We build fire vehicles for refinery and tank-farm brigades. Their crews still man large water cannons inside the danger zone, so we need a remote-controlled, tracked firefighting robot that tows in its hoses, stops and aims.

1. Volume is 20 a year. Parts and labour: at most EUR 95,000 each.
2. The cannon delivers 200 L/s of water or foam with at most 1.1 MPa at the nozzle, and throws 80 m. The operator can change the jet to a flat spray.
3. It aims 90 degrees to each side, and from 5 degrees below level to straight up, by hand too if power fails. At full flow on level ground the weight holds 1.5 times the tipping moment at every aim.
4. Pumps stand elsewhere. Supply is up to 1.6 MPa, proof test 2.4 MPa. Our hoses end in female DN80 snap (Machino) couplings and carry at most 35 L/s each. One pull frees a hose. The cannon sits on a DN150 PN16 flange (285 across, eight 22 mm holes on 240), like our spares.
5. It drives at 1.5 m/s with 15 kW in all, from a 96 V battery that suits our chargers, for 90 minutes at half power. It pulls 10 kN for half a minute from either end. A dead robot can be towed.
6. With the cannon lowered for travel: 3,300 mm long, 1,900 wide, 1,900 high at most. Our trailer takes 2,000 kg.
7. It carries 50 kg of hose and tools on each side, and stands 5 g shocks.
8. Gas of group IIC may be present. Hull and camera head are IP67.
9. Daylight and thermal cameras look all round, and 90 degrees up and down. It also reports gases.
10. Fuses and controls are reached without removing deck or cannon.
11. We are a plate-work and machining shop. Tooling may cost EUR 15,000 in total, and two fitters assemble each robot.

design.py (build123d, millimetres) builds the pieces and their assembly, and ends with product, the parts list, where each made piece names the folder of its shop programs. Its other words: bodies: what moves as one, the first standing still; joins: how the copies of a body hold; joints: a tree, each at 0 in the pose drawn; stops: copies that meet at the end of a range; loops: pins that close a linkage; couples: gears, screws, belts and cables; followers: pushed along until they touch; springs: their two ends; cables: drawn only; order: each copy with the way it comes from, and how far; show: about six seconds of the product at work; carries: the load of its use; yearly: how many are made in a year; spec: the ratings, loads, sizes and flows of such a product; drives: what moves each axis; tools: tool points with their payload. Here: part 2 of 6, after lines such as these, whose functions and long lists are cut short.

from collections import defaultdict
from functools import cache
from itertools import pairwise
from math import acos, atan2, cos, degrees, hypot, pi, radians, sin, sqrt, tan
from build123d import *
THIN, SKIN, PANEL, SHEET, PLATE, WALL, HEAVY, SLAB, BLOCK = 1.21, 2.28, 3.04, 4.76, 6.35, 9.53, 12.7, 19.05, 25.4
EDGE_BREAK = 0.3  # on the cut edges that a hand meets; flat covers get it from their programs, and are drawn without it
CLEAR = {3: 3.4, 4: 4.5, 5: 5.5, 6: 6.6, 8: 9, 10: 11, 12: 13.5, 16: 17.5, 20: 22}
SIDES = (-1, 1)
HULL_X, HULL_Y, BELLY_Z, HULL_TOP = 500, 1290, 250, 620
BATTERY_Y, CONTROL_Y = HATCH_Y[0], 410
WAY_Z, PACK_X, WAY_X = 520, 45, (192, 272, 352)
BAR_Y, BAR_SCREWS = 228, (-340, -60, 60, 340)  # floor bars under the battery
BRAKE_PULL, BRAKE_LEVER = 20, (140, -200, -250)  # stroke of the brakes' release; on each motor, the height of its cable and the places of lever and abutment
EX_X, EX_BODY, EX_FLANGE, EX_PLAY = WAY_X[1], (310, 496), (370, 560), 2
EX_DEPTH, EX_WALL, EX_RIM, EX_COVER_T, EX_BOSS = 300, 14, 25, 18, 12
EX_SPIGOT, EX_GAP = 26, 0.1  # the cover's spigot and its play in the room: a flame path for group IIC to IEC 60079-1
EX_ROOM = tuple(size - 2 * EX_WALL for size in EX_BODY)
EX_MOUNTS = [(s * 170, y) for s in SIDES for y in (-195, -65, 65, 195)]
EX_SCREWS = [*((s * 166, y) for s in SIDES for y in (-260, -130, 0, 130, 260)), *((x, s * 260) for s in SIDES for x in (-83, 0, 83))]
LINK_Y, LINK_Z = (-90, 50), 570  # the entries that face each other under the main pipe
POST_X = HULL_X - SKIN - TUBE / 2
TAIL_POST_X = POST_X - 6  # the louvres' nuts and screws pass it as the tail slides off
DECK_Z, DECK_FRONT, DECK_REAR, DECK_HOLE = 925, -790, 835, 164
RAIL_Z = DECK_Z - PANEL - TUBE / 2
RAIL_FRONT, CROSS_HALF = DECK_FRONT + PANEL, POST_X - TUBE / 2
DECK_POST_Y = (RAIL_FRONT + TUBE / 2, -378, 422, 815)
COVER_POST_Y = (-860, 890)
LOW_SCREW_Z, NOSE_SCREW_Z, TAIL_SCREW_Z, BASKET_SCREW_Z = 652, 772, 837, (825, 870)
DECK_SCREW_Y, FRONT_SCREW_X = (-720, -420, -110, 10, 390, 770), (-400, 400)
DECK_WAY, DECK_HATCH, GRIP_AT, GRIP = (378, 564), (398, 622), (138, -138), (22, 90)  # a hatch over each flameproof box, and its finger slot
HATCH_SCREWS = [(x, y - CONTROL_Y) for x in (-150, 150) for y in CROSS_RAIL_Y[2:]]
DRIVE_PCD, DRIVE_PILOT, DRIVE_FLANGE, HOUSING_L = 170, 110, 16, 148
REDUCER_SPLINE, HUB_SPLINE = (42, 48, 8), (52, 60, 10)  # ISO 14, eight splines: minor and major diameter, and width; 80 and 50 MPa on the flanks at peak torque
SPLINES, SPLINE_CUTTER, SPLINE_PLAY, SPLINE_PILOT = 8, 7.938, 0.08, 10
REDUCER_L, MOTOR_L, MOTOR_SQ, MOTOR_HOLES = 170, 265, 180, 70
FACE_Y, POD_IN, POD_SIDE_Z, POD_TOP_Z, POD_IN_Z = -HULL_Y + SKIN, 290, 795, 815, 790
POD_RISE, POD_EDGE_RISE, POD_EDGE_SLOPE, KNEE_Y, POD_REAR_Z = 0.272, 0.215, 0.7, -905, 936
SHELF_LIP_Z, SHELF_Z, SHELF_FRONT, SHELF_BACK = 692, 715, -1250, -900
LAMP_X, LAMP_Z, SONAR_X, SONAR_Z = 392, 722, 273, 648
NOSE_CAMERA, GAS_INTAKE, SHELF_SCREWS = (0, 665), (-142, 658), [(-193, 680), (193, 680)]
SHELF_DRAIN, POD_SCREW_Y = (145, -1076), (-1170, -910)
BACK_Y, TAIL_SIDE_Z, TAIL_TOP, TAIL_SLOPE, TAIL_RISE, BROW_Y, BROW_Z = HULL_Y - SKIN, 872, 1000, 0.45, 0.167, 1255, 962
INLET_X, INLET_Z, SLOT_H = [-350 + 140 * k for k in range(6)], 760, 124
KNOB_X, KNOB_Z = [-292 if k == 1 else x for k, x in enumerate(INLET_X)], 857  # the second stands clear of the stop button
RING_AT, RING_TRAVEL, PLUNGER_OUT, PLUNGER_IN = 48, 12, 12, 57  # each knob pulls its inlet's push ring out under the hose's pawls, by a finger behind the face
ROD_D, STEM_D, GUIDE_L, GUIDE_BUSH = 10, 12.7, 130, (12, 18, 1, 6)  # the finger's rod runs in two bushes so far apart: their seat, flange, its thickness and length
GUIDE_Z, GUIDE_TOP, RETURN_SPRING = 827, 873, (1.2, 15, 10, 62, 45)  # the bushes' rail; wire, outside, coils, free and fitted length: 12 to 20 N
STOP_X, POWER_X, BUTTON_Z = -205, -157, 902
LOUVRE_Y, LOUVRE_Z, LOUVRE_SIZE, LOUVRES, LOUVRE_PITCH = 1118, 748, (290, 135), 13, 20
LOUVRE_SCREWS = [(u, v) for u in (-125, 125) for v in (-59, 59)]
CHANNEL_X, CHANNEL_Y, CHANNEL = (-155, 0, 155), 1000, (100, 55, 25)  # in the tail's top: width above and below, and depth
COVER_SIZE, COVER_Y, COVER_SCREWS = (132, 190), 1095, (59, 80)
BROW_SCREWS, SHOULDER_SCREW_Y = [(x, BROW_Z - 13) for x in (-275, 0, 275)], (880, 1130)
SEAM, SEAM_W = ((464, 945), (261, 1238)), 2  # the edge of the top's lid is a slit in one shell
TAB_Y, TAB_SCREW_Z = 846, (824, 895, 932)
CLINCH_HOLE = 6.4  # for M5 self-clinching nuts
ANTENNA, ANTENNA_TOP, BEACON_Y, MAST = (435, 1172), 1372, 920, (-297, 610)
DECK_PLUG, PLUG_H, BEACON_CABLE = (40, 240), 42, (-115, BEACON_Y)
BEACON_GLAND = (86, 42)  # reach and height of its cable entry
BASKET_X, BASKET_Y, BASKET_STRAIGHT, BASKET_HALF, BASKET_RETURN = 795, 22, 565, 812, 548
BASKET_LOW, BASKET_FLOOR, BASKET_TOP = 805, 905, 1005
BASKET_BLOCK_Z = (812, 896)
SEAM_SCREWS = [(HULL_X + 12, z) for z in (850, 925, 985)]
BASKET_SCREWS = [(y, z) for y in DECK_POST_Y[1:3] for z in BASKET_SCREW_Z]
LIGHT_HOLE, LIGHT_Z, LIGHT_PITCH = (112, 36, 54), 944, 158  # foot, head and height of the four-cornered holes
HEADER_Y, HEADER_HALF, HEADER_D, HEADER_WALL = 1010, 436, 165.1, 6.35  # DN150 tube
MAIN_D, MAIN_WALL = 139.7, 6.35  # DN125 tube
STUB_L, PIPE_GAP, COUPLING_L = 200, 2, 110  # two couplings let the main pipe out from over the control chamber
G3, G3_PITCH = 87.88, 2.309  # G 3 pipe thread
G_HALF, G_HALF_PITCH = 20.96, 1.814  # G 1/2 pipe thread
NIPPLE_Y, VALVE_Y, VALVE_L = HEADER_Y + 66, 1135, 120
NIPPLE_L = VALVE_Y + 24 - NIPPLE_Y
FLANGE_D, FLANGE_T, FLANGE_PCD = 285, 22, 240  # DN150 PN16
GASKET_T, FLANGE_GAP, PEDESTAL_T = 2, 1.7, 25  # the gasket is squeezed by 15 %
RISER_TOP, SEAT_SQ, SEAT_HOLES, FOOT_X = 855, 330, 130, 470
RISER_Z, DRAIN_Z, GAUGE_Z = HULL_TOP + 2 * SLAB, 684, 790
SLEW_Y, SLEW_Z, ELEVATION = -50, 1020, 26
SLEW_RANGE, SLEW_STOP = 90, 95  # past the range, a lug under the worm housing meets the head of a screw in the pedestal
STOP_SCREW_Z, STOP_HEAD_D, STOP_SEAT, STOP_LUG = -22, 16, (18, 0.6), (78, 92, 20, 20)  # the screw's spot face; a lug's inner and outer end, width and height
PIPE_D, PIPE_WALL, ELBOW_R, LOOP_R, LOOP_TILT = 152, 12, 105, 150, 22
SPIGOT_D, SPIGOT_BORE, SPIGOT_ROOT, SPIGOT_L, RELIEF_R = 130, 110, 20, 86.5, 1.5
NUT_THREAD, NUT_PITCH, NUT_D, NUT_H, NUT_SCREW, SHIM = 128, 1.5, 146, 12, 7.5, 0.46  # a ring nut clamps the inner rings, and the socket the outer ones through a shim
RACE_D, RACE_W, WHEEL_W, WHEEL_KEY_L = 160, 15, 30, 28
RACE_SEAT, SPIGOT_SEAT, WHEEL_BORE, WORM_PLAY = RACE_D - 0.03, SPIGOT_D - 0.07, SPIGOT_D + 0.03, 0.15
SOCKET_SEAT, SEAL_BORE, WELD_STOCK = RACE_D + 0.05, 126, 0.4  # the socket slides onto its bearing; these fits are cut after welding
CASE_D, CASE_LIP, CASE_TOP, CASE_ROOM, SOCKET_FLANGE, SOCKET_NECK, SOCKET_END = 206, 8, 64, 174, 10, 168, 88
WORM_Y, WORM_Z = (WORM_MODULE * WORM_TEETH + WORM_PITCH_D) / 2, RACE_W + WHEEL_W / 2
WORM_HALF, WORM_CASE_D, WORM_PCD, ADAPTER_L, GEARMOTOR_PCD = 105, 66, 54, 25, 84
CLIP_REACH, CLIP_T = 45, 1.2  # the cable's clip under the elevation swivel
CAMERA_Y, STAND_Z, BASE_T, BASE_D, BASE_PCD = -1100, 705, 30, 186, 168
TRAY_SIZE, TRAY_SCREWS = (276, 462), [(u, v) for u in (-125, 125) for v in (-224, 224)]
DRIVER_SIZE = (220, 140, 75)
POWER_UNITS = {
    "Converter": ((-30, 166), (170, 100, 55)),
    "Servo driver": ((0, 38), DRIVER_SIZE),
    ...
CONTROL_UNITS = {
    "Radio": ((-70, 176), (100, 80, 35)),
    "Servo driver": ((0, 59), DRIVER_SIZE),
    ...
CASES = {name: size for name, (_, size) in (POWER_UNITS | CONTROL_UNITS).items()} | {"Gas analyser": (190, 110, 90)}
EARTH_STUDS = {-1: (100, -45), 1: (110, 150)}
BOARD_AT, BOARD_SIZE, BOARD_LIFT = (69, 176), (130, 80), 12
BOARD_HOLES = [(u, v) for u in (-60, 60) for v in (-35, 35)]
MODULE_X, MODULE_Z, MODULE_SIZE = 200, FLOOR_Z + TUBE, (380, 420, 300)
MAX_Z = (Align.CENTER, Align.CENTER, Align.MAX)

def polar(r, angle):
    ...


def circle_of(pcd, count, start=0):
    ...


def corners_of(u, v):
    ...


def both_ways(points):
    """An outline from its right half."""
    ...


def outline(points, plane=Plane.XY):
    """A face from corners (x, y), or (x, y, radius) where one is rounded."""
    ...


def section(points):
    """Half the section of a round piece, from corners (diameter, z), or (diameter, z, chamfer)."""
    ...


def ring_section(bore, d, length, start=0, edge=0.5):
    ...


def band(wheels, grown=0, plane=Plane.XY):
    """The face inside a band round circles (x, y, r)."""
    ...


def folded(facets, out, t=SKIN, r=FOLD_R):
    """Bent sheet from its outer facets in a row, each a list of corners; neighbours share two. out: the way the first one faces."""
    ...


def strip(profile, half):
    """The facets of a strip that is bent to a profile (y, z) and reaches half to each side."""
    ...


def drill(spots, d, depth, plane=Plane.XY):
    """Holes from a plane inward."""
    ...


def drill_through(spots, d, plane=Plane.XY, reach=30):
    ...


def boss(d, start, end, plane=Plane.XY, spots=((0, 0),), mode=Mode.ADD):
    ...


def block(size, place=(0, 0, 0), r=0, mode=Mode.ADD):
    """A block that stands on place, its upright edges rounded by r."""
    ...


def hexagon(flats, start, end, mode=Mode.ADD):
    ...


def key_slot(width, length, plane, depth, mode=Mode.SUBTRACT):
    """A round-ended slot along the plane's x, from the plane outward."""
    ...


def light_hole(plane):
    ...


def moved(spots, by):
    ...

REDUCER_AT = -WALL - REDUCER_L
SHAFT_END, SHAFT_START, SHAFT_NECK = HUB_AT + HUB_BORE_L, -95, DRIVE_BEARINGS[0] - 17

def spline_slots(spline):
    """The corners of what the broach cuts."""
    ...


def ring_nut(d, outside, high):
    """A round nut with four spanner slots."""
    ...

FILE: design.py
@cache
def make_reducer_case():
    with BuildPart() as p:
        revolve(section([(DRIVE_PILOT, -WALL), (196, -WALL), (196, -WALL - 25), (176, -WALL - 30), (176, REDUCER_AT + 20), (114.3, REDUCER_AT + 20), (114.3, REDUCER_AT + 6), (50.1, REDUCER_AT + 6),
                         (50.1, -105), (70.1, -105), (70.1, -22), (DRIVE_PILOT, -22)]), Axis.Z)
        block((MOTOR_SQ, MOTOR_SQ, 22), (0, 0, REDUCER_AT), 12)
        boss(114.3, REDUCER_AT, REDUCER_AT + 6, mode=Mode.SUBTRACT)
        boss(50.1, REDUCER_AT, -105, mode=Mode.SUBTRACT)
        drill(circle_of(DRIVE_PCD, 8, 22.5), 10, 20, Plane.XY.offset(-WALL))
        drill_through(corners_of(MOTOR_HOLES, MOTOR_HOLES), 12, Plane.XY.offset(REDUCER_AT), 22)
    return p.part


@cache
def make_reducer_output():
    (minor, major, _), pilot = REDUCER_SPLINE, SHAFT_NECK - SPLINE_PILOT
    with BuildPart() as p:
        revolve(section([(0, -104.9), (70, -104.9), (70, -22), (60, -22), (60, SHAFT_NECK), (major, SHAFT_NECK, 0.5), (major, pilot), (minor, pilot, 0.5), (minor, SHAFT_START - 2), (0, SHAFT_START - 2)]), Axis.Z)
        extrude(outline(spline_slots(REDUCER_SPLINE), Plane.XY.offset(SHAFT_START - 2)), 90, mode=Mode.SUBTRACT)
    return p.part


@cache
def make_reducer_input():
    with BuildPart() as p:
        revolve(section([(0, -105.1), (50, -105.1), (50, REDUCER_AT + 8), (35, REDUCER_AT + 8, 1), (35, REDUCER_AT + 55.2), (0, REDUCER_AT + 55.2)]), Axis.Z)
        block((20.8, 10, 47), (10.4, 0, REDUCER_AT + 8), mode=Mode.SUBTRACT)
    return p.part


@cache
def make_drive_motor():
    """Ribbed stator housing with the terminal box on top; brake, encoder and fan lie under the cowl at its tail; z = 0 is the flange."""
    high, lever, abutment = BRAKE_LEVER
    with BuildPart() as p:
        block((MOTOR_SQ, MOTOR_SQ, 16), (0, 0, -16), 12)
        revolve(section([(0, 5), (114.25, 5, 1), (114.25, 0), (148, 0), (148, -215), (172, -215), (172, -180), (176, -180), (176, -MOTOR_L, 8), (130, -MOTOR_L), (130, 5 - MOTOR_L), (0, 5 - MOTOR_L)]), Axis.Z)
        with Locations((0, 0, -16)), PolarLocations(78, 20):
            Box(14, 4, 162, align=MAX_Z)
        block((90, 56, 80), (0, 97, -140), 6)
        for z in (lever, abutment):  # the brake's release lever is drawn fixed
            extrude(band([(0, 80, 12), (0, high, 9)], plane=Plane.XY.offset(z)), 5)
        revolve(section([(0, -180), (35.1, -180), (35.1, -165.1), (96, -165.1), (96, -29.9), (35.1, -29.9), (35.1, 5), (0, 5)]), Axis.Z, mode=Mode.SUBTRACT)
        drill_through(corners_of(MOTOR_HOLES, MOTOR_HOLES), CLEAR[12], reach=16)
    return p.part


@cache
def make_drive_rotor():
    with BuildPart() as p:
        revolve(section([(0, -179), (35, -179), (35, -165), (95, -165), (95, -30), (35, -30), (35, 55, 1), (0, 55)]), Axis.Z)
        block((6, 9.96, 40), (17.5, 0, 12))
    return p.part


# ---------------------------------------------------------------- nose, deck, tail and baskets

POD_BACK = DECK_FRONT - 1
RIGHT = Plane.YZ.offset(HULL_X)
POD_SCREWS = [(y, POD_SIDE_Z + POD_EDGE_RISE * (y - FACE_Y) - 16) for y in POD_SCREW_Y]


def pod_top(y):
    """The height of a pod's top at y, and the x of its inner and outer edge."""
    run, knee_z = y - FACE_Y, POD_TOP_Z + POD_RISE * (KNEE_Y - FACE_Y)
    z = POD_TOP_Z + POD_RISE * run if y <= KNEE_Y else knee_z + (POD_REAR_Z - knee_z) * (y - KNEE_Y) / (POD_BACK - KNEE_Y)
    return z, POD_IN + z - POD_IN_Z - POD_RISE * run, HULL_X - (z - POD_SIDE_Z - POD_EDGE_RISE * run) / POD_EDGE_SLOPE


@cache
def make_left_pod():
    run = POD_BACK - FACE_Y
    inner, outer = ([(pod_top(y)[k], y, pod_top(y)[0]) for y in (FACE_Y, KNEE_Y, POD_BACK)] for k in (1, 2))
    shoulder = [(HULL_X, FACE_Y, POD_SIDE_Z), (HULL_X, POD_BACK, POD_SIDE_Z + POD_EDGE_RISE * run)]
    cheek = [(POD_IN, FACE_Y, POD_IN_Z), (POD_IN, POD_BACK, POD_IN_Z + POD_RISE * run)]
    with BuildPart() as p:
        add(folded([[(HULL_X, POD_BACK, HULL_TOP), (HULL_X, FACE_Y, HULL_TOP), *shoulder],
                    [*shoulder[::-1], *outer],
                    [*outer[1::-1], *inner[:2]],
                    [*inner[::-1], *cheek],
                    [*cheek[::-1], (POD_IN, FACE_Y, SHELF_LIP_Z - 12), (POD_IN, POD_BACK, SHELF_LIP_Z - 12)]], (1, 0, 0)))
        drill_through([(COVER_POST_Y[0], LOW_SCREW_Z), *POD_SCREWS], CLEAR[6], RIGHT, 4)
    return p.part


@cache
def make_right_pod():
    with BuildPart() as p:
        mirror(make_left_pod(), Plane.YZ)
    return p.part


@cache
def make_pod_cap():
    (z0, in0, out0), (z1, in1, out1) = pod_top(KNEE_Y), pod_top(POD_BACK)
    length = hypot(POD_BACK - KNEE_Y, z1 - z0)
    with BuildPart() as p:
        extrude(outline([(in0 + 1.8, 0.4), (out0 - 1.5, 0.4), (out1 - 1.5, length), (in1 + 1.8, length)]), SKIN / 2, both=True)
    return p.part


@cache
def make_nose_tray():
    with BuildPart() as p:
        add(folded(strip([(FACE_Y, SHELF_LIP_Z), (SHELF_FRONT, SHELF_Z), (SHELF_BACK, SHELF_Z), (POD_BACK - 1.5, POD_REAR_Z)], POD_IN), (0, 0, 1)))
        drill_through([(0, CAMERA_Y)], BASE_D + 24, Plane.XY.offset(SHELF_Z))
        drill_through([SHELF_DRAIN], 6, Plane.XY.offset(SHELF_Z))
    return p.part


@cache
def make_nose_face():
    top, inner, outer = pod_top(FACE_Y)
    with BuildPart() as p:
        extrude(outline(both_ways([(HULL_X, HULL_TOP), (HULL_X, POD_SIDE_Z, 5), (outer, top, 5), (inner, top, 5), (POD_IN, POD_IN_Z, 5), (POD_IN, SHELF_LIP_Z)])), SKIN)
        drill_through([(s * LAMP_X, LAMP_Z) for s in SIDES], 76.5)
        drill_through([(s * SONAR_X, SONAR_Z) for s in SIDES], 30.5)
        drill_through([(s * POST_X, z) for s in SIDES for z in (LOW_SCREW_Z, NOSE_SCREW_Z)], CLEAR[6])
        drill_through([GAS_INTAKE], 12.5)
        drill_through(SHELF_SCREWS, CLEAR[5])
        block((44, 30, SKIN), (*NOSE_CAMERA, 0), 3, Mode.SUBTRACT)
    return p.part


@cache
def make_nose_camera_bracket():
    with BuildPart() as p:
        block((2 * SHELF_SCREWS[1][0] + 24, 42, PANEL), (0, NOSE_CAMERA[1] + 1, 0), 4)
        drill_through(SHELF_SCREWS, CLEAR[5])
        drill_through([NOSE_CAMERA], 22.5)
        drill_through([GAS_INTAKE], 12.5)
    return p.part


@cache
def make_deck_front():
    with BuildPart() as p:
        extrude(outline(both_ways([(HULL_X, RAIL_Z - 40), (HULL_X, BASKET_TOP)])), PANEL)
        drill_through([(x, RAIL_Z) for x in FRONT_SCREW_X], CLEAR[6])
        for k in range(-2, 3):
            extrude(outline(both_ways([(30, -17, 3), (10, 17, 6)]), Plane((190 * k, BASKET_TOP - 38, 0))), PANEL, mode=Mode.SUBTRACT)
    return p.part


def deck_half(start, end):
    block((2 * HULL_X, end - start, PANEL), (0, (start + end) / 2, 0))
    drill_through([(0, SLEW_Y)], DECK_HOLE)
    drill_through([(s * POST_X, y) for s in SIDES for y in DECK_SCREW_Y if start < y < end], CLEAR[6])


@cache
def make_fore_deck():
    with BuildPart() as p:
        deck_half(RAIL_FRONT, SLEW_Y - 0.5)
    return p.part


@cache
def make_aft_deck():
    with BuildPart() as p:
        deck_half(SLEW_Y + 0.5, DECK_REAR - 0.5)
        drill_through([DECK_PLUG], 25.5)
        for s in SIDES:
            block((*DECK_WAY, PANEL), (s * EX_X, CONTROL_Y, 0), 15, Mode.SUBTRACT)
            drill_through(moved(HATCH_SCREWS, (s * EX_X, CONTROL_Y)), CLEAR[6])
    return p.part


def deck_hatch(s):
    block((*DECK_HATCH, PANEL), r=15)
    drill_through(HATCH_SCREWS, CLEAR[6])
    key_slot(*GRIP, Plane((s * GRIP_AT[0], GRIP_AT[1], 0), x_dir=(0, 1, 0)), PANEL)


@cache
def make_deck_hatch():
    with BuildPart() as p:
        deck_hatch(1)
    return p.part


@cache
def make_mast_hatch():
    mast = MAST[0] + EX_X, MAST[1] - CONTROL_Y
    with BuildPart() as p:
        deck_hatch(-1)
        drill_through([mast], 25.5)
        drill_through(moved(corners_of(48, 68), mast), CLEAR[6])
    return p.part


@cache
def make_side_panel():
    with BuildPart() as p:
        extrude(outline([(RAIL_FRONT, HULL_TOP), (DECK_REAR - 0.5, HULL_TOP), (DECK_REAR - 0.5, DECK_Z - PANEL), (RAIL_FRONT, DECK_Z - PANEL)]), SKIN)
        drill_through([(y, LOW_SCREW_Z) for y in DECK_POST_Y] + BASKET_SCREWS, CLEAR[6])
    return p.part


def tail_z(x, y):
    """The height of the tail's sloping shoulder."""
    return TAIL_SIDE_Z + TAIL_SLOPE * (HULL_X - abs(x)) + TAIL_RISE * (BACK_Y - y)


def tail_x(y, z):
    return HULL_X - (z - tail_z(HULL_X, y)) / TAIL_SLOPE


def antenna_seat(s):
    return Plane((s * ANTENNA[0], ANTENNA[1], tail_z(*ANTENNA)), x_dir=(-TAIL_RISE, s * TAIL_SLOPE, 0), z_dir=(s * TAIL_SLOPE, TAIL_RISE, 1))


SHOULDER_SCREWS = [(y, tail_z(HULL_X, y) - 16) for y in SHOULDER_SCREW_Y]
BROW_L = hypot(BACK_Y - BROW_Y, TAIL_TOP - BROW_Z)


@cache
def make_tail_shell():
    front = DECK_REAR + SKIN + 0.4
    ridge = [(tail_x(y, z), y, z) for y, z in ((front, TAIL_TOP), (BROW_Y, TAIL_TOP), (BACK_Y, BROW_Z))]
    shoulder = [(HULL_X, y, tail_z(HULL_X, y)) for y in (front, BACK_Y)]
    side, slope = [(HULL_X, BACK_Y, HULL_TOP), (HULL_X, front, HULL_TOP), *shoulder], [*shoulder[::-1], *ridge]
    across = lambda facet: [(-x, y, z) for x, y, z in facet]
    with BuildPart() as p:
        add(folded([side, slope, [*ridge[:2], *across(ridge[1::-1])], across(slope), across(side)], (1, 0, 0)))
        for s in SIDES:
            wall = Plane.YZ.offset(s * HULL_X)
            drill_through([(COVER_POST_Y[1], LOW_SCREW_Z), *SHOULDER_SCREWS], CLEAR[6], wall, 4)
            drill_through(moved(LOUVRE_SCREWS, (LOUVRE_Y, LOUVRE_Z)) + [(TAB_Y, z) for z in TAB_SCREW_Z], CLINCH_HOLE, wall, 4)
            start, end = (Vector(s * x, y, tail_z(x, y)) for x, y in SEAM)
            key_slot(SEAM_W, (end - start).length, Plane((start + end) / 2, x_dir=end - start, z_dir=-antenna_seat(s).z_dir), SKIN + 1)
            extrude(outline(moved(both_ways([(130, -50), (130, 50)]), (LOUVRE_Y, LOUVRE_Z)), wall), 5, both=True, mode=Mode.SUBTRACT)
            drill_through([(0, 0)], 20.5, antenna_seat(s), 5)
        drill_through([BEACON_CABLE], 11, Plane.XY.offset(TAIL_TOP), 5)
        drill_through(moved(circle_of(116, 4, 45), (0, BEACON_Y)), CLEAR[5], Plane.XY.offset(TAIL_TOP), 5)
        drill_through(moved(corners_of(*COVER_SCREWS), (0, COVER_Y)), CLEAR[5], Plane.XY.offset(TAIL_TOP), 5)
        for x in CHANNEL_X:
            block((CHANNEL[0] + 3.5, BACK_Y - CHANNEL_Y + SKIN + 0.1, 2 * SKIN), (x, (BACK_Y + CHANNEL_Y - SKIN - 0.1) / 2, TAIL_TOP - 1.5 * SKIN), mode=Mode.SUBTRACT)
    return p.part


@cache
def make_tail_brow():
    wide, narrow, deep = CHANNEL
    with BuildPart() as p:
        extrude(outline(both_ways([(tail_x(BACK_Y, BROW_Z) - 2.5, 0), (tail_x(BROW_Y, TAIL_TOP) - 1, BROW_L - 1.9)])), -SKIN)
        notch = both_ways([(narrow / 2 + 0.3, BROW_L * (1 - (deep + SKIN + 0.1) / (TAIL_TOP - BROW_Z))), (wide / 2 + 2.8, BROW_L)])
        for x in CHANNEL_X:
            extrude(outline(moved(notch, (x, 0))), -SKIN, mode=Mode.SUBTRACT)
    return p.part


@cache
def make_tail_channel():
    wide, narrow, deep = CHANNEL
    rear = lambda z: BROW_Y - z * (BACK_Y - BROW_Y) / (TAIL_TOP - BROW_Z)
    profile = [(-wide / 2, 0), (-narrow / 2, -deep), (narrow / 2, -deep), (wide / 2, 0)]
    with BuildPart() as p:
        add(folded([[(a[0], CHANNEL_Y, a[1]), (a[0], rear(a[1]), a[1]), (b[0], rear(b[1]), b[1]), (b[0], CHANNEL_Y, b[1])] for a, b in pairwise(profile)], (0, 0, 1)))
    return p.part


@cache
def make_channel_end():
    wide, narrow, deep = CHANNEL
    with BuildPart() as p:
        extrude(outline(both_ways([(narrow / 2 + 1, -deep - SKIN), (wide / 2 + 1.7, -SKIN), (wide / 2 + 1.7, 0)])), SKIN)
    return p.part


@cache
def make_tail_cover():
    with BuildPart() as p:
        block((*COVER_SIZE, THIN), r=6)
        drill_through(corners_of(*COVER_SCREWS), CLEAR[5])
    return p.part


def screw_strip(spots):
    """It stiffens a fold from inside, and takes the screws' threads."""
    extrude(band([(*spot, 10) for spot in (spots[0], spots[-1])]), PLATE)
    drill_through(spots, 6)


@cache
def make_brow_strip():
    with BuildPart() as p:
        screw_strip(BROW_SCREWS)
    return p.part


@cache
def make_shoulder_strip():
    with BuildPart() as p:
        screw_strip(SHOULDER_SCREWS)
    return p.part


@cache
def make_pod_strip():
    with BuildPart() as p:
        screw_strip(POD_SCREWS)
    return p.part


@cache
def make_tail_face():
    with BuildPart() as p:
        extrude(outline(both_ways([(HULL_X, HULL_TOP), (HULL_X, TAIL_SIDE_Z, 5), (tail_x(BACK_Y, BROW_Z), BROW_Z, 5)])), SKIN)
        key_slot(SLOT_H, 2 * INLET_X[-1] + SLOT_H, Plane((0, INLET_Z, 0)), SKIN)
        key_slot(46, POWER_X - STOP_X + 46, Plane(((STOP_X + POWER_X) / 2, BUTTON_Z, 0)), SKIN)
        drill_through([(s * TAIL_POST_X, z) for s in SIDES for z in (LOW_SCREW_Z, TAIL_SCREW_Z)] + BROW_SCREWS, CLEAR[6])
        drill_through([(x, KNOB_Z) for x in KNOB_X], 16)
        drill_through([(s * 235, 643) for s in SIDES], 12)
    return p.part


@cache
def make_button_plate():
    with BuildPart() as p:
        block((POWER_X - STOP_X + 66, 60, SKIN), ((STOP_X + POWER_X) / 2, BUTTON_Z, 0), 8)
        drill_through([(x, BUTTON_Z) for x in (STOP_X, POWER_X)], 22.5)
    return p.part


@cache
def make_tail_front():
    with BuildPart() as p:
        extrude(outline(both_ways([(HULL_X, DECK_Z - 20), (HULL_X, tail_z(HULL_X, DECK_REAR), 5), (tail_x(DECK_REAR, TAIL_TOP), TAIL_TOP, 5)])), SKIN)
        for x in (s * (190 + 32 * k) for s in SIDES for k in range(5)):
            key_slot(13, 44, Plane((x, DECK_Z + 42, 0), x_dir=(0, 1, 0)), SKIN)
    return p.part


LOUVRE_FORM = (96, 14, 6)  # length, width and height of one hood
LOUVRE_X = [LOUVRE_PITCH * (k - LOUVRES // 2) for k in range(LOUVRES)]


@cache
def make_louvre_panel():
    length, width, high = LOUVRE_FORM
    slope = Solid.extrude(outline([(-width / 2, 0), (width / 2, 0), (-width / 2, high)], Plane.XZ.offset(length / 2)), (0, length, 0))
    hood = slope & Solid.extrude(outline(both_ways([(length / 2, 0), (length / 2 - high - 1, high + 1)]), Plane.YZ.offset(-width)), (2 * width, 0, 0))
    with BuildPart() as p:
        block((*LOUVRE_SIZE, THIN))
        with Locations(*((x, 0, THIN) for x in LOUVRE_X)):
            add(hood)
        with Locations(*((x, 0) for x in LOUVRE_X)):
            add(hood, mode=Mode.SUBTRACT)
        drill_through(LOUVRE_SCREWS, CLEAR[5])
    return p.part


BASKET_PLAN = [(HULL_X + 0.5, -BASKET_HALF), (BASKET_RETURN, -BASKET_HALF), (BASKET_X, -BASKET_STRAIGHT), (BASKET_X, BASKET_STRAIGHT), (BASKET_RETURN, BASKET_HALF), (HULL_X + 0.5, BASKET_HALF)]


@cache
def make_basket_wall(edge=EDGE_BREAK):
    with BuildPart() as p:
        add(folded([[(*a, BASKET_LOW), (*b, BASKET_LOW), (*b, BASKET_TOP), (*a, BASKET_TOP)] for a, b in pairwise(BASKET_PLAN)], (0, -1, 0)))
        for k in range(-3, 4):
            light_hole(Plane((BASKET_X, k * LIGHT_PITCH, LIGHT_Z), x_dir=(0, 1, 0), z_dir=(1, 0, 0)))
        for s in SIDES:
            light_hole(Plane(((BASKET_X + BASKET_RETURN) / 2, s * (BASKET_STRAIGHT + BASKET_HALF) / 2, LIGHT_Z), x_dir=(-s, 1, 0), z_dir=(1, s, 0)))
            drill_through(SEAM_SCREWS, CLEAR[5], Plane.XZ.offset(s * BASKET_HALF), 4)
        if edge:  # rims and windows, on both faces
            rims = [face.outer_wire() for face in p.faces().filter_by(Plane.XY) if not BASKET_LOW + 1 < face.center().Z < BASKET_TOP - 1]
            windows = [wire for face in p.faces() for wire in face.inner_wires() if wire.length > LIGHT_HOLE[0]]
            chamfer([e for wire in rims + windows for e in wire.edges()], edge)
    return p.part


@cache
def make_basket_floor():
    end, corner = BASKET_HALF - SKIN - 0.2, SKIN * tan(pi / 8) + 0.5
    edge = [(HULL_X, end), (BASKET_RETURN - corner, end), (BASKET_X - SKIN - 0.2, BASKET_STRAIGHT - corner)]
    floor = [(x, y, BASKET_FLOOR) for x, y in edge + [(x, -y) for x, y in edge[::-1]]]
    with BuildPart() as p:
        add(folded([floor, [floor[0], floor[-1], (HULL_X, -end, BASKET_LOW), (HULL_X, end, BASKET_LOW)]], (0, 0, 1)))
        drill_through(moved(BASKET_SCREWS, (-BASKET_Y, 0)), CLEAR[6], RIGHT, 5)
        drill_through([(650, y) for y in (-450, 0, 450)], 12, Plane.XY.offset(BASKET_FLOOR))  # drains
    return p.part


@cache
def make_basket_block():
    # it takes the two screws that come through a deck post from inside
    with BuildPart() as p:
        block((HEAVY, BLOCK, BASKET_BLOCK_Z[1] - BASKET_BLOCK_Z[0]), (0, 0, BASKET_BLOCK_Z[0]))
        drill_through([(0, z) for z in BASKET_SCREW_Z], 6, Plane.YZ)
    return p.part


@cache
def make_basket_rib():
    root, tip, under = HULL_X + SKIN + HEAVY, BASKET_X - SKIN, BASKET_FLOOR - SKIN
    with BuildPart() as p:
        extrude(outline([(root, BASKET_BLOCK_Z[0]), (root + 25, BASKET_BLOCK_Z[0]), (tip, under - 20), (tip, under), (root, under)]), SKIN / 2, both=True)
    return p.part


@cache
def make_basket_tab():
    start, end = BASKET_Y + BASKET_HALF, TAB_Y + 10
    with BuildPart() as p:
        extrude(outline([(start, BASKET_LOW), (end, BASKET_LOW, 4), (end, TAB_SCREW_Z[-1] + 12, 4), (start, TAB_SCREW_Z[-1] + 12)]), SKIN)
        drill_through([(TAB_Y, z) for z in TAB_SCREW_Z], CLEAR[5])
    return p.part


@cache
def make_seam_strip():
    # it covers the seam between basket and deck front, and keeps the latter's end
    (x, low), (_, step), (_, high) = SEAM_SCREWS
    with BuildPart() as p:
        extrude(outline([(x - 11, low - 12), (x + 11, low - 12, 4), (x + 11, high + 12, 4), (x - 24, high + 12, 4), (x - 24, step - 10, 4), (x - 11, step - 10)]), SKIN / 2, both=True)
        drill_through(SEAM_SCREWS, CLEAR[5])
    return p.part


# ---------------------------------------------------------------- bought fittings: z = 0 is the panel's outer face

@cache
def make_headlight():
    with BuildPart() as p:
        revolve(section([(0, -55), (76, -55, 3), (76, 0), (98, 0), (98, 6, 2), (86, 6), (86, 12, 2), (60, 12), (58, 4), (0, 4)]), Axis.Z)
    return p.part


@cache
def make_lamp_lens():
    with BuildPart() as p:
        boss(50, 0, 3)
        boss(15, 3, 5, spots=circle_of(28, 4, 45))
    return p.part


@cache
def make_headlight_nut():
    with BuildPart() as p:
        ring_nut(76, 90, 8)
    return p.part


@cache
def make_sonar():
    with BuildPart() as p:
        revolve(section([(0, -45), (30, -45, 1), (30, 0), (38, 0), (38, 10, 1), (26, 10), (26, 8), (0, 8)]), Axis.Z)
    return p.part


@cache
def make_sonar_face():
    with BuildPart() as p:
        boss(26, 8, 11)
    return p.part

@cache
def make_sonar_nut():
    with BuildPart() as p:
        ring_nut(30, 40, 6)
    return p.part


@cache
def make_nose_camera():
    with BuildPart() as p:
        block((40, 27, 3), r=3)
        boss(22, -30, 0)
        boss(12, 2, 3, mode=Mode.SUBTRACT)
    return p.part


@cache
def make_panel_nut():
    with BuildPart() as p:
        ring_nut(22, 30, 6)
    return p.part


@cache
def make_gas_intake():
    with BuildPart() as p:
        hexagon(17, 0, 5)
        revolve(section([(4, -16), (12, -16, 1), (12, 10, 1), (4, 10)]), Axis.Z)
    return p.part


@cache
def make_hull_breather():
    with BuildPart() as p:
        hexagon(32, 0, 7)
        revolve(section([(16, -12), (25, -12, 1), (25, 7), (30, 7), (30, 22, 3), (0, 22), (0, 14), (16, 14)]), Axis.Z)
    return p.part


GUIDE_REAR = HULL_Y - PLUNGER_IN - SHEET - GUIDE_BUSH[2]
ROD_END = -PLUNGER_IN - SHEET
SPRING_SEAT = ROD_END - GUIDE_L - 2 * GUIDE_BUSH[2]


@cache
def make_release_rail():
    with BuildPart() as p:
        add(folded(strip([(0, GUIDE_TOP), (0, GUIDE_Z), (-GUIDE_L, GUIDE_Z), (-GUIDE_L, GUIDE_TOP)], HEADER_HALF), (0, 1, 0)))
        drill_through([(x, KNOB_Z) for x in KNOB_X], GUIDE_BUSH[0], Plane.XZ, GUIDE_L + 1)
    return p.part


@cache
def make_guide_bush():
    seat, flange, thick, length = GUIDE_BUSH
    with BuildPart() as p:
        revolve(section([(ROD_D + 0.02, thick - length), (seat + 0.06, thick - length, 0.3), (seat + 0.06, 0), (flange, 0), (flange, thick), (ROD_D + 0.02, thick, 0.3)]), Axis.Z)
    return p.part


@cache
def make_plunger_rod():
    # its head seats the spring, and the step under the spring ends the pull
    head, stop, journal = SPRING_SEAT - RETURN_SPRING[-1], SPRING_SEAT - RING_TRAVEL, ROD_D - 0.06
    with BuildPart() as p:
        revolve(section([(0, head - 8), (15, head - 8, 0.5), (15, head), (12, head), (12, stop), (journal, stop), (journal, ROD_END, 0.5), (0, ROD_END)]), Axis.Z)
        drill([(0, 0)], 6, 15, Plane.XY.offset(ROD_END))
        drill_through([(0, head - 4)], 3, Plane.XZ)
    return p.part


@cache
def make_release_spring():
    wire, outside, *_, fitted = RETURN_SPRING
    with BuildPart() as p:
        boss(outside, 0, fitted)
        boss(outside - 2 * wire, 0, fitted, mode=Mode.SUBTRACT)
    return p.part


@cache
def make_knob_stem():
    # it clamps the finger on the rod; both are tightened by a pin in their cross holes
    with BuildPart() as p:
        revolve(section([(0, ROD_END - 10), (6, ROD_END - 10, 0.6), (6, -PLUNGER_IN - 3), (4.5, -PLUNGER_IN - 3), (4.5, -PLUNGER_IN), (STEM_D, -PLUNGER_IN), (STEM_D, PLUNGER_OUT, 0.5), (0, PLUNGER_OUT)]), Axis.Z)
        drill([(0, 0)], 6, 14, Plane.XY.offset(PLUNGER_OUT))
        drill_through([(0, -PLUNGER_IN / 2)], 3, Plane.XZ)
    return p.part


@cache
def make_release_knob():
    with BuildPart() as p:
        revolve(section([(0, -10), (6, -10, 0.6), (6, 0), (12, 0), (12, 2), (30, 4), (30, 14, 4), (0, 14)]), Axis.Z)
    return p.part


def release_finger(offset):
    """About the inlet's axis in the tail's face: from the rod's end, over the check valve and out through the slot, to a fork behind the push ring, whose prongs reach past the axis."""
    half, over, knee, eye, ring = 16, 58.5, 78, KNOB_Z - INLET_Z, VALVE_Y + VALVE_L + RING_AT - HULL_Y - 0.2
    fork = [(x, y, ring) for x, y in both_ways([(half, over), (half, 47), (34, 42), (52, 16), (52, -20)])]
    reach = [(half, eye - 12), (offset + 12, eye - 12), (offset + 12, eye + 12)] if offset else [(half, eye + 12)]
    upright = [(x, y, -PLUNGER_IN) for x, y in [(-half, knee), (half, knee), *reach, (-half, eye + 12)]]
    add(folded([fork, *strip([(over, ring), (over, -18), (knee, -PLUNGER_IN)], half), upright], (0, 0, 1), SHEET, 5))
    key_slot(79, 2 * 79, Plane((0, -79 / 2, ring - SHEET), x_dir=(0, 1, 0)), SHEET)
    drill([(offset, eye)], CLEAR[6], SHEET, Plane.XY.offset(-PLUNGER_IN))


@cache
def make_release_finger():
    with BuildPart() as p:
        release_finger(0)
    return p.part


@cache
def make_cranked_finger():
    with BuildPart() as p:
        release_finger(INLET_X[1] - KNOB_X[1])
    return p.part


@cache
def make_stop_button():
    with BuildPart() as p:
        revolve(section([(0, -45), (22, -45, 1), (22, 0), (29, 0), (29, 10), (20, 10), (20, 16), (40, 16), (40, 28, 5), (0, 28)]), Axis.Z)
    return p.part


@cache
def make_power_button():
    with BuildPart() as p:
        revolve(section([(0, -45), (22, -45, 1), (22, 0), (29, 0), (29, 10, 1), (20, 10), (20, 13, 1), (0, 13)]), Axis.Z)
    return p.part


def stern_fitting():
    revolve(section([(0, -60), (50, -60, 2), (50, 0), (84, 0), (84, 10, 2), (66, 10), (66, 16), (76, 16), (76, 42, 3), (0, 42)]), Axis.Z)


@cache
def make_charging_socket():
    with BuildPart() as p:
        stern_fitting()
        boss(12, 42, 46)
    return p.part


@cache
def make_isolator():
    with BuildPart() as p:
        stern_fitting()
        block((44, 8, 6), (0, 0, 42), 3)
    return p.part


@cache
def make_service_disconnect():
    with BuildPart() as p:
        stern_fitting()
        extrude(outline(both_ways([(30, 42), (34, 76, 8)]), Plane.XZ), 7, both=True)
        extrude(outline(both_ways([(20, 42), (24, 66, 4)]), Plane.XZ), 7, both=True, mode=Mode.SUBTRACT)
    return p.part


@cache
def make_brake_release():
    with BuildPart() as p:
        revolve(section([(0, -62), (22, -62, 1), (22, 0), (32, 0), (32, 8, 1), (10.1, 8), (10.1, -20), (16.2, -20), (16.2, -26 - BRAKE_PULL), (0, -26 - BRAKE_PULL)]), Axis.Z)
    return p.part


@cache
def make_brake_handle():
    with BuildPart() as p:
        revolve(section([(0, -25 - BRAKE_PULL), (16, -25 - BRAKE_PULL), (16, -20 - BRAKE_PULL), (10, -20 - BRAKE_PULL), (10, 8), (18, 8), (18, 24), (0, 24)]), Axis.Z)
        boss(16, -42, 42, Plane.YZ, [(0, 26)])
    return p.part


@cache
def make_socket_nut():
    with BuildPart() as p:
        ring_nut(50, 66, 8)
    return p.part


@cache
def make_antenna():
    upright = Plane((0, 0, 8), z_dir=antenna_seat(1).to_local_coords(antenna_seat(1).origin + Vector(0, 0, 1)))
    with BuildPart() as p:
        revolve(section([(0, -16), (20, -16, 1), (20, 0), (64, 0), (64, 6, 2), (30, 9), (24, 16), (0, 16)]), Axis.Z)
        boss(17, 0, ANTENNA_TOP - tail_z(*ANTENNA) - 8, upright)
    return p.part


@cache
def make_beacon_body():
    with BuildPart() as p:
        revolve(section([(0, 0), (132, 0), (132, 6), (96, 6), (96, 25), (124, 35), (124, 100), (166, 112), (166, 135, 3), (0, 135)]), Axis.Z)
        boss(76, 0, 88, Plane.XZ, [(0, 72)])
        for d, reach in ((24, 72), (18, BEACON_GLAND[0])):
            boss(d, -reach, 0, Plane.YZ, [(0, BEACON_GLAND[1])])
        drill_through(circle_of(116, 4, 45), CLEAR[5], reach=7)
    return p.part


@cache
def make_beacon_lens():
    with BuildPart() as p:
        revolve(section([(0, 135), (104, 135), (104, 208), (0, 208)]), Axis.Z)
    return p.part


@cache
def make_beacon_crown():
    with BuildPart() as p:
        revolve(outline([(0, 208), (55, 208), (55, 230, 18), (0, 230)], Plane.XZ), Axis.Z)
    return p.part


@cache
def make_beacon_horn():
    with BuildPart() as p:
        revolve(section([(0, 88), (70, 88), (72, 140), (86, 170), (112, 190), (106, 190), (78, 168), (60, 130), (30, 130), (24, 165), (0, 170)]), Axis.Z)
    return p.part


MAST_H, MAST_HEAD, MAST_ARMS = 255, 72, (130, 158)


@cache
def make_camera_mast():
    with BuildPart() as p:
        block((116, 156, 6), r=8)
        loft([outline([(*c, 12) for c in both_ways([(w, -w), (w, w)])], Plane.XY.offset(z)) for w, z in ((58, 6), (50, MAST_H))])
        for reach, plane in zip(MAST_ARMS, (Plane.XZ, Plane.YZ)):
            extrude(outline(both_ways([(60, MAST_H), (reach, MAST_H + 14, 8), (reach, MAST_H + MAST_HEAD - 6, 8), (60, MAST_H + MAST_HEAD)]), plane), 42, both=True)
        boss(25, -6, 0)  # cable entry
        boss(12, -6, 60, mode=Mode.SUBTRACT)
        drill(corners_of(48, 68), CLEAR[6], 6, Plane.XY.offset(6))
    return p.part


@cache
def make_mast_lens():
    with BuildPart() as p:
        revolve(section([(0, 0), (44, 0), (44, 6, 1), (34, 6), (34, 3), (24, 3), (14, 7), (0, 8)]), Axis.Z)
    return p.part


@cache
def make_cable_gland():
    with BuildPart() as p:
        hexagon(32, 0, 7)
        revolve(section([(17, -12), (25, -12, 1), (25, 10), (31, 10), (31, 28, 4), (17, 28)]), Axis.Z)
        drill_through([(0, 0)], 17)
    return p.part


@cache
def make_bulkhead_plug():
    # socket and plug are drawn as one
    with BuildPart() as p:
        hexagon(32, 0, 7)
        revolve(section([(0, -16), (25, -16, 1), (25, 10), (34, 10, 1), (34, 26, 1), (28, 26), (28, PLUG_H, 3), (0, PLUG_H)]), Axis.Z)
    return p.part


@cache
def make_cable_clip():
    with BuildPart() as p:
        extrude(band([(0, 0, 8), (0, 8 - CLIP_REACH, 8)]), CLIP_T)
        boss(8 + 2 * CLIP_T, -8, 8, Plane.YZ, [(-CLIP_REACH, 4 + CLIP_T)])
        drill_through([(-CLIP_REACH, 4 + CLIP_T)], 8, Plane.YZ)
        drill_through([(0, 0)], 8.4)
    return p.part


@cache
def make_gland_nut():
    with BuildPart() as p:
        ring_nut(25, 36, 6)
    return p.part


# ---------------------------------------------------------------- electrics

def unit_screws(name):
    length, width, _ = CASES[name]
    return corners_of(length / 2 + 8, width / 2 - 12) if width > 100 else [(s * (length / 2 + 8), 0) for s in SIDES]


def unit_case(name, fins=0):
    """A case on a flange, with its keyed socket on top."""
    length, width, high = CASES[name]
    block((length + 32, width, 3), r=4)
    block((length, width, high - 12), r=6)
    block((min(length - 16, 70), 22, 12), (0, width / 2 - 17, high - 12), 3)
    for k in range(fins):
        block((length - 20, 3, 10), (0, 10 - width / 2 + 10 * k, high - 12))
    drill_through(unit_screws(name), CLEAR[5])


@cache
def make_servo_driver():
    with BuildPart() as p:
        unit_case("Servo driver", 9)
        fan = DRIVER_SIZE[2] - 2
        block((80, 80, 25), (0, -20, fan), 5)
        boss(74, fan + 4, fan + 25, spots=[(0, -20)], mode=Mode.SUBTRACT)
        boss(32, fan, fan + 23, spots=[(0, -20)])
    return p.part


@cache
def make_contactor():
    with BuildPart() as p:
        unit_case("Contactor")
    return p.part


@cache
def make_main_fuse():
    with BuildPart() as p:
        unit_case("Main fuse")
    return p.part


@cache
def make_fuse_block():
    with BuildPart() as p:
        unit_case("Fuse block")
    return p.part


@cache
def make_charge_contactor():
    with BuildPart() as p:
        unit_case("Charge contactor")
    return p.part


@cache
def make_minus_bar():
    with BuildPart() as p:
        unit_case("Minus bar")
    return p.part


@cache
def make_insulation_monitor():
    with BuildPart() as p:
        unit_case("Insulation monitor")
    return p.part


@cache
def make_branch_breaker():
    with BuildPart() as p:
        unit_case("Branch breaker")
    return p.part


@cache
def make_monitor_relay():
    with BuildPart() as p:
        unit_case("Monitor relay")
    return p.part


@cache
def make_converter():
    with BuildPart() as p:
        unit_case("Converter", 6)
    return p.part


@cache
def make_battery_manager():
    with BuildPart() as p:
        unit_case("Battery manager")
    return p.part


@cache
def make_controller():
    with BuildPart() as p:
        unit_case("Controller")
    return p.part


@cache
def make_radio():
    with BuildPart() as p:
        unit_case("Radio", 4)
    return p.part


@cache
def make_gas_analyser():
    with BuildPart() as p:
        unit_case("Gas analyser")
    return p.part


def unit_holes(units):
    return [hole for name, (spot, _) in units.items() for hole in moved(unit_screws(name), spot)]


def box_entries(s):
    """On the inside of the box on side s: three toward the motors, two toward the other box, and on the right three toward the battery."""
    ends = [Plane((s * (x - EX_X), way * EX_ROOM[1] / 2, WAY_Z - HULL_TOP), x_dir=(1, 0, 0), z_dir=(0, -way, 0)) for way in {1, s} for x in WAY_X]
    return ends + [Plane((-s * EX_ROOM[0] / 2, y, LINK_Z - HULL_TOP), x_dir=(0, 1, 0), z_dir=(s, 0, 0)) for y in LINK_Y]


TRAY_SEAT = EX_WALL + EX_BOSS - EX_DEPTH


def flameproof_box(s):
    """z = 0 is the hull's top; the rim is machined flat, and the mouth of the room to take the cover's spigot."""
    block((*EX_FLANGE, EX_RIM), r=20)
    block((*EX_BODY, EX_DEPTH), (0, 0, -EX_DEPTH), 22)
    block((*EX_ROOM, EX_DEPTH + EX_RIM), (0, 0, EX_WALL - EX_DEPTH), 8, Mode.SUBTRACT)
    boss(16, EX_WALL - EX_DEPTH, TRAY_SEAT, spots=TRAY_SCREWS)
    drill(TRAY_SCREWS, 6, EX_BOSS, Plane.XY.offset(TRAY_SEAT))
    for spots, d, depth in ((EX_SCREWS, 10, 21), (EX_MOUNTS, CLEAR[8], EX_RIM), (EX_MOUNTS, 15, 9)):
        drill(spots, d, depth, Plane.XY.offset(EX_RIM))
    for entry in box_entries(s):
        drill([(0, 0)], 50, EX_WALL, entry)


@cache
def make_power_box():
    with BuildPart() as p:
        flameproof_box(1)
    return p.part


@cache
def make_control_box():
    with BuildPart() as p:
        flameproof_box(-1)
    return p.part


@cache
def make_box_cover():
    with BuildPart() as p:
        block((*EX_FLANGE, EX_COVER_T), r=20)
        block((*(size - EX_GAP for size in EX_ROOM), EX_SPIGOT), (0, 0, -EX_SPIGOT), 8)
        chamfer(p.edges().group_by(Axis.Z)[0], 1)
        block((*(size - 20 for size in EX_ROOM), EX_SPIGOT), (0, 0, -EX_SPIGOT), 8, Mode.SUBTRACT)
        for x in range(-120, 121, 40):
            block((6, EX_ROOM[1], 12), (x, 0, EX_COVER_T))
        drill_through(EX_SCREWS, CLEAR[10])
    return p.part


@cache
def make_line_bushing():
    # the resin that the cables are cast in is left out
    with BuildPart() as p:
        hexagon(55, 0, 10)
        boss(50, -EX_WALL, 0)
        drill_through([(0, 0)], 42)
    return p.part


def unit_tray(units, s):
    block((*TRAY_SIZE, SHEET), r=6)
    drill_through([*TRAY_SCREWS, EARTH_STUDS[s]], CLEAR[6])
    drill_through(unit_holes(units), 5)


@cache
def make_power_tray():
    with BuildPart() as p:
        unit_tray(POWER_UNITS, 1)
    return p.part


@cache
def make_control_tray():
    with BuildPart() as p:
        unit_tray(CONTROL_UNITS, -1)
        drill_through(moved(BOARD_HOLES, BOARD_AT), 3)
    return p.part


@cache
def make_output_board():
    with BuildPart() as p:
        block((*BOARD_SIZE, 1.6))
        drill_through(BOARD_HOLES, 3.2)
    return p.part


@cache
def make_board_spacer():
    with BuildPart() as p:
        hexagon(5.5, 0, BOARD_LIFT)
        boss(3, -6, 0)
        drill([(0, 0)], 3, 8, Plane.XY.offset(BOARD_LIFT))
    return p.part


@cache
def make_battery_module():
    length, width, high = MODULE_SIZE
    with BuildPart() as p:
        block((length, 2 * BAR_Y + 24, 5), r=6)
        block((length, width, high - 40), r=10)
        block((length - 20, width - 20, 8), (0, 0, high - 40), 10)
        for x in (-100, 100):  # the terminals' covers
            block((44, 44, 28), (x, 170, high - 32), 8)
        drill_through(corners_of(BAR_SCREWS[-1] - MODULE_X, BAR_Y), CLEAR[6])
    return p.part


# ---------------------------------------------------------------- waterway under the deck

@cache
def make_header():
    with BuildPart() as p:
        boss(HEADER_D, -HEADER_HALF, HEADER_HALF, Plane.YZ)
        boss(HEADER_D - 2 * HEADER_WALL, -HEADER_HALF, HEADER_HALF, Plane.YZ, mode=Mode.SUBTRACT)
        drill([(x, 0) for x in INLET_X], 89.3, HEADER_D, Plane.XZ)
        boss(MAIN_D - 2 * MAIN_WALL, 0, HEADER_D, Plane.XZ, mode=Mode.SUBTRACT)
    return p.part


@cache
def make_header_end():
    # its arm carries the rail of the hose releases
    drop, reach, arm = HULL_TOP + WALL - INLET_Z, GUIDE_REAR - HEADER_Y + 5, GUIDE_Z - INLET_Z - 8
    with BuildPart() as p:
        extrude(outline([(-95, drop), (95, drop), (95, arm - 20, 10), (reach, arm, 4), (reach, 95, 4), (-95, 95, 94)]), HEAVY)
    return p.part


@cache
def make_header_foot():
    with BuildPart() as p:
        block((56, 200, WALL), (HEADER_HALF + 26 - FOOT_X, 0, 0), 5)
        drill_through([(0, s * 70) for s in SIDES], CLEAR[10] + 2)
    return p.part


@cache
def make_pipe_stub():
    with BuildPart() as p:
        boss(MAIN_D, 0, STUB_L, Plane.XZ)
        boss(MAIN_D - 2 * MAIN_WALL, 0, STUB_L, Plane.XZ, mode=Mode.SUBTRACT)
        boss(HEADER_D + 0.4, -100, 100, Plane.YZ, mode=Mode.SUBTRACT)
    return p.part


@cache
def make_main_pipe():
    length = HEADER_Y - SLEW_Y - 2 * (STUB_L + PIPE_GAP)
    with BuildPart() as p:
        boss(MAIN_D, 0, length)
        boss(MAIN_D - 2 * MAIN_WALL, 0, length, mode=Mode.SUBTRACT)
    return p.part


@cache
def make_pipe_coupling():
    """A sleeve with anchor rings and a lip seal; its two lock bolts stand on -x, and are turned up."""
    with BuildPart() as p:
        boss(168, -COUPLING_L / 2, COUPLING_L / 2)
        block((36, 76, COUPLING_L - 10), (-90, 0, 5 - COUPLING_L / 2), 12)
        boss(18, 0, 50, Plane.XZ, [(-96, s * 25) for s in SIDES])
        drill_through([(0, 0)], MAIN_D, reach=COUPLING_L)
    return p.part


@cache
def make_riser():
    with BuildPart() as p:
        boss(HEADER_D, 0, RISER_TOP - RISER_Z)
        boss(HEADER_D - 2 * HEADER_WALL, 0, RISER_TOP - RISER_Z, mode=Mode.SUBTRACT)
        drill([(0, INLET_Z - RISER_Z)], MAIN_D - 2 * MAIN_WALL, HEADER_D, Plane.XZ)
        boss(G_HALF, 0, HEADER_D, Plane.XZ, [(0, z - RISER_Z) for z in (DRAIN_Z, GAUGE_Z)], Mode.SUBTRACT)
    return p.part


@cache
def make_drain_valve():
    with BuildPart() as p:
        hexagon(27, 0, 12)
        revolve(section([(0, -10), (G_HALF, -10, 1), (G_HALF, 0), (24, 0), (24, 30, 2), (10, 30), (10, 20), (0, 20)]), Axis.Z)
    return p.part


@cache
def make_pressure_sensor():
    with BuildPart() as p:
        hexagon(27, 0, 12)
        revolve(section([(0, -10), (G_HALF, -10, 1), (G_HALF, 0), (26, 0), (26, 80, 2), (16, 80), (16, 95, 1), (0, 95)]), Axis.Z)
    return p.part


@cache
def make_riser_base():
    with BuildPart() as p:
        block((SEAT_SQ - 10, SEAT_SQ - 10, SLAB), r=20)
        drill_through(corners_of(SEAT_HOLES, SEAT_HOLES), CLEAR[16])
    return p.part


@cache
def make_riser_flange():
    with BuildPart() as p:
        revolve(ring_section(PIPE_D - 2 * PIPE_WALL, FLANGE_D, FLANGE_T, edge=1), Axis.Z)
        drill_through(circle_of(FLANGE_PCD, 8, 22.5), CLEAR[20])
    return p.part


@cache
def make_flange_gasket():
    with BuildPart() as p:
        boss(FLANGE_D, 0, GASKET_T)
        drill_through([(0, 0)], PIPE_D - 2 * PIPE_WALL)
        drill_through(circle_of(FLANGE_PCD, 8, 22.5), CLEAR[20])
    return p.part


@cache
def make_inlet_nipple():
    length = NIPPLE_L
    with BuildPart() as p:
        revolve(section([(73.7, 0), (88.9, 0), (88.9, length - 30), (84, length - 30), (84, length - 25), (G3, length - 25), (G3, length, 1.5), (73.7, length)]), Axis.Z)
    return p.part


@cache
def make_check_valve():
    # drawn as an open bore, without its flap
    with BuildPart() as p:
        hexagon(104, 0, 22)
        drill_through([(0, 0)], G3)
        revolve(section([(G3, 0), (100, 0), (100, 22), (126, 32), (126, VALVE_L - 20), (116, VALVE_L - 12), (116, VALVE_L, 2), (G3, VALVE_L), (G3, VALVE_L - 28), (72, VALVE_L - 28), (72, 24), (G3, 24)]), Axis.Z)
    return p.part


@cache
def make_hose_inlet():
    """DN80 snap (Machino) male end, on a G 3 thread."""
    with BuildPart() as p:
        revolve(section([(69.85, -25), (G3, -25, 1.5), (G3, -5), (84, -5), (84, 0), (104, 0, 0.5), (104, RING_AT - 10, 2), (78, RING_AT - 10), (78, RING_AT), (76, RING_AT), (76, 100), (82, 100), (82, 120, 2), (69.85, 120, 0.5)]), Axis.Z)
        for s in SIDES:
            block((10, 104, 24), (s * 53, 0, 6), mode=Mode.SUBTRACT)
    return p.part


@cache
def make_push_ring():
    end = 100 - RING_TRAVEL
    with BuildPart() as p:
        revolve(section([(76.2, RING_AT), (104, RING_AT, 0.5), (104, RING_AT + 6, 1), (82, RING_AT + 8), (82, end, 1.5), (76.2, end)]), Axis.Z)
    return p.part


# ---------------------------------------------------------------- swivel, the same for slew and elevation: z = 0 is the spigot's shoulder

PIPE_BORE = PIPE_D - 2 * PIPE_WALL
PEDESTAL_Z = RISER_TOP + FLANGE_T + FLANGE_GAP
RACES = (0, RACE_W + WHEEL_W)
STACK_Z, SEAL_Z = 2 * RACE_W + WHEEL_W, 80
NUT_TOP, SEAL_LAND_D = STACK_Z + NUT_H, SEAL_BORE - 0.2
PEDESTAL_FOOT = PEDESTAL_Z + PEDESTAL_T - SLEW_Z
WORM_AXIS = Plane((0, WORM_Y, WORM_Z), x_dir=(0, 1, 0), z_dir=(1, 0, 0))
WORM_SHOULDER, WORM_END = WORM_HALF - 17, WORM_HALF + 50
DRAFT = tan(radians(1.5))


@cache
def make_pedestal_flange():
    with BuildPart() as p:
        revolve(ring_section(PIPE_BORE, FLANGE_D, PEDESTAL_T, edge=1), Axis.Z)
        drill_through(circle_of(FLANGE_PCD, 8, 22.5), CLEAR[20])
    return p.part


def spigot_blank(foot, neck, stock=0):
    """From its welded end at foot; the bore narrows until neck."""
    seat = SPIGOT_SEAT + 2 * stock
    revolve(section([(PIPE_BORE, foot), (PIPE_D, foot), (PIPE_D, -CASE_LIP - 4), (142, -CASE_LIP - 4), (142, 0, 0.5), (seat, 0), (seat, STACK_Z - 0.5, 0.5 + stock), (SEAL_LAND_D, STACK_Z - 0.5), (SEAL_LAND_D, STACK_Z + 2),
                     (NUT_THREAD, STACK_Z + 2), (NUT_THREAD, NUT_TOP, 0.8), (SEAL_LAND_D, NUT_TOP), *seal_groove(SEAL_LAND_D, SEAL_BORE, 4, SEAL_Z), (SEAL_LAND_D, SPIGOT_L, 1), (SPIGOT_BORE, SPIGOT_L, 1), (SPIGOT_BORE, neck)]), Axis.Z)


def spigot_cuts():
    """A round relief at the shoulder, and the wheel's keyway."""
    root = SPIGOT_SEAT / 2 - RELIEF_R
    revolve(outline([(root, 0, RELIEF_R), (root + 5, 0), (root + 5, 2 * RELIEF_R), (root, 2 * RELIEF_R, RELIEF_R)], Plane.XZ), Axis.Z, mode=Mode.SUBTRACT)
    key_slot(8, WHEEL_KEY_L, Plane((SPIGOT_D / 2 - 3.5, 0, WORM_Z), x_dir=(0, 0, 1), z_dir=(1, 0, 0)), 10)


PEDESTAL_ENDS, SPIGOT_ENDS = (PEDESTAL_FOOT, -40), (-SPIGOT_ROOT, -8)
STOP_FACE, STOP_HOLE = Plane((PIPE_D / 2 - STOP_SEAT[1], 0, STOP_SCREW_Z), z_dir=(1, 0, 0)), 15  # the hole is blind


@cache
def make_pedestal():
    # one piece with the slew spigot, whose shoulder thus lies far from the weld and keeps its temper
    with BuildPart() as p:
        spigot_blank(*PEDESTAL_ENDS)
        spigot_cuts()
        boss(STOP_SEAT[0], 0, 2 * STOP_SEAT[1], STOP_FACE, mode=Mode.SUBTRACT)
        drill([(0, 0)], 10, STOP_HOLE, STOP_FACE)
    return p.part


@cache
def make_swivel_spigot():
    with BuildPart() as p:
        spigot_blank(*SPIGOT_ENDS)
        spigot_cuts()
    return p.part


@cache
def make_swivel_nut():
    # three holes take a pin spanner, and a set screw locks it
    with BuildPart() as p:
        revolve(section([(NUT_THREAD, 0, 0.5), (NUT_D, 0, 1.5), (NUT_D, NUT_H, 0.5), (NUT_THREAD, NUT_H, 0.5)]), Axis.Z)
        for angle, d, depth in ((0, 4, 10), (90, 5, 5), (180, 5, 5), (270, 5, 5)):
            drill([(0, 0)], d, depth, Plane((*polar(NUT_D / 2, angle), NUT_SCREW), z_dir=(*polar(1, angle), 0)))
    return p.part


@cache
def make_swivel_shim():
    # it is picked from 0.3 to 0.61 thick, so that the socket's screws load the outer rings by 0.02 to 0.1
    with BuildPart() as p:
        add(ring(NUT_D + 4, RACE_D - 0.5, SHIM))
    return p.part


@cache
def make_wheel_key():
    with BuildPart() as p:
        key_slot(8, WHEEL_KEY_L, Plane.XY, 7, Mode.ADD)
    return p.part


def worm_case_body(stock=0):
    """The casting's outside, drafted both ways from the worm's plane, with stock on its top and the two stop lugs under it."""
    top = CASE_TOP + stock
    revolve(section([(0, -CASE_LIP), (CASE_D - 2 * DRAFT * (WORM_Z + CASE_LIP), -CASE_LIP, 3), (CASE_D, WORM_Z), (CASE_D - 2 * DRAFT * (top - WORM_Z), top), (0, top)]), Axis.Z)
    boss(WORM_CASE_D, -WORM_HALF, WORM_HALF, WORM_AXIS)
    inner, outer, width, high = STOP_LUG
    offside = STOP_HEAD_D / 2 + DRAFT * (STOP_SCREW_Z + CASE_LIP)
    for s in SIDES:
        under = Plane((0, 0, -CASE_LIP), x_dir=(*polar(1, s * SLEW_STOP), 0), z_dir=(0, 0, -1))
        extrude(outline([(u, -s * (offside + v), 2) for u, v in ((inner, 0), (outer, 0), (outer, width), (inner, width))], under), high, taper=degrees(atan2(DRAFT, 1)))
    fillet([edge for edge in edges() if abs(edge.center().Z + CASE_LIP) < 0.01 and edge.length < width], 2)
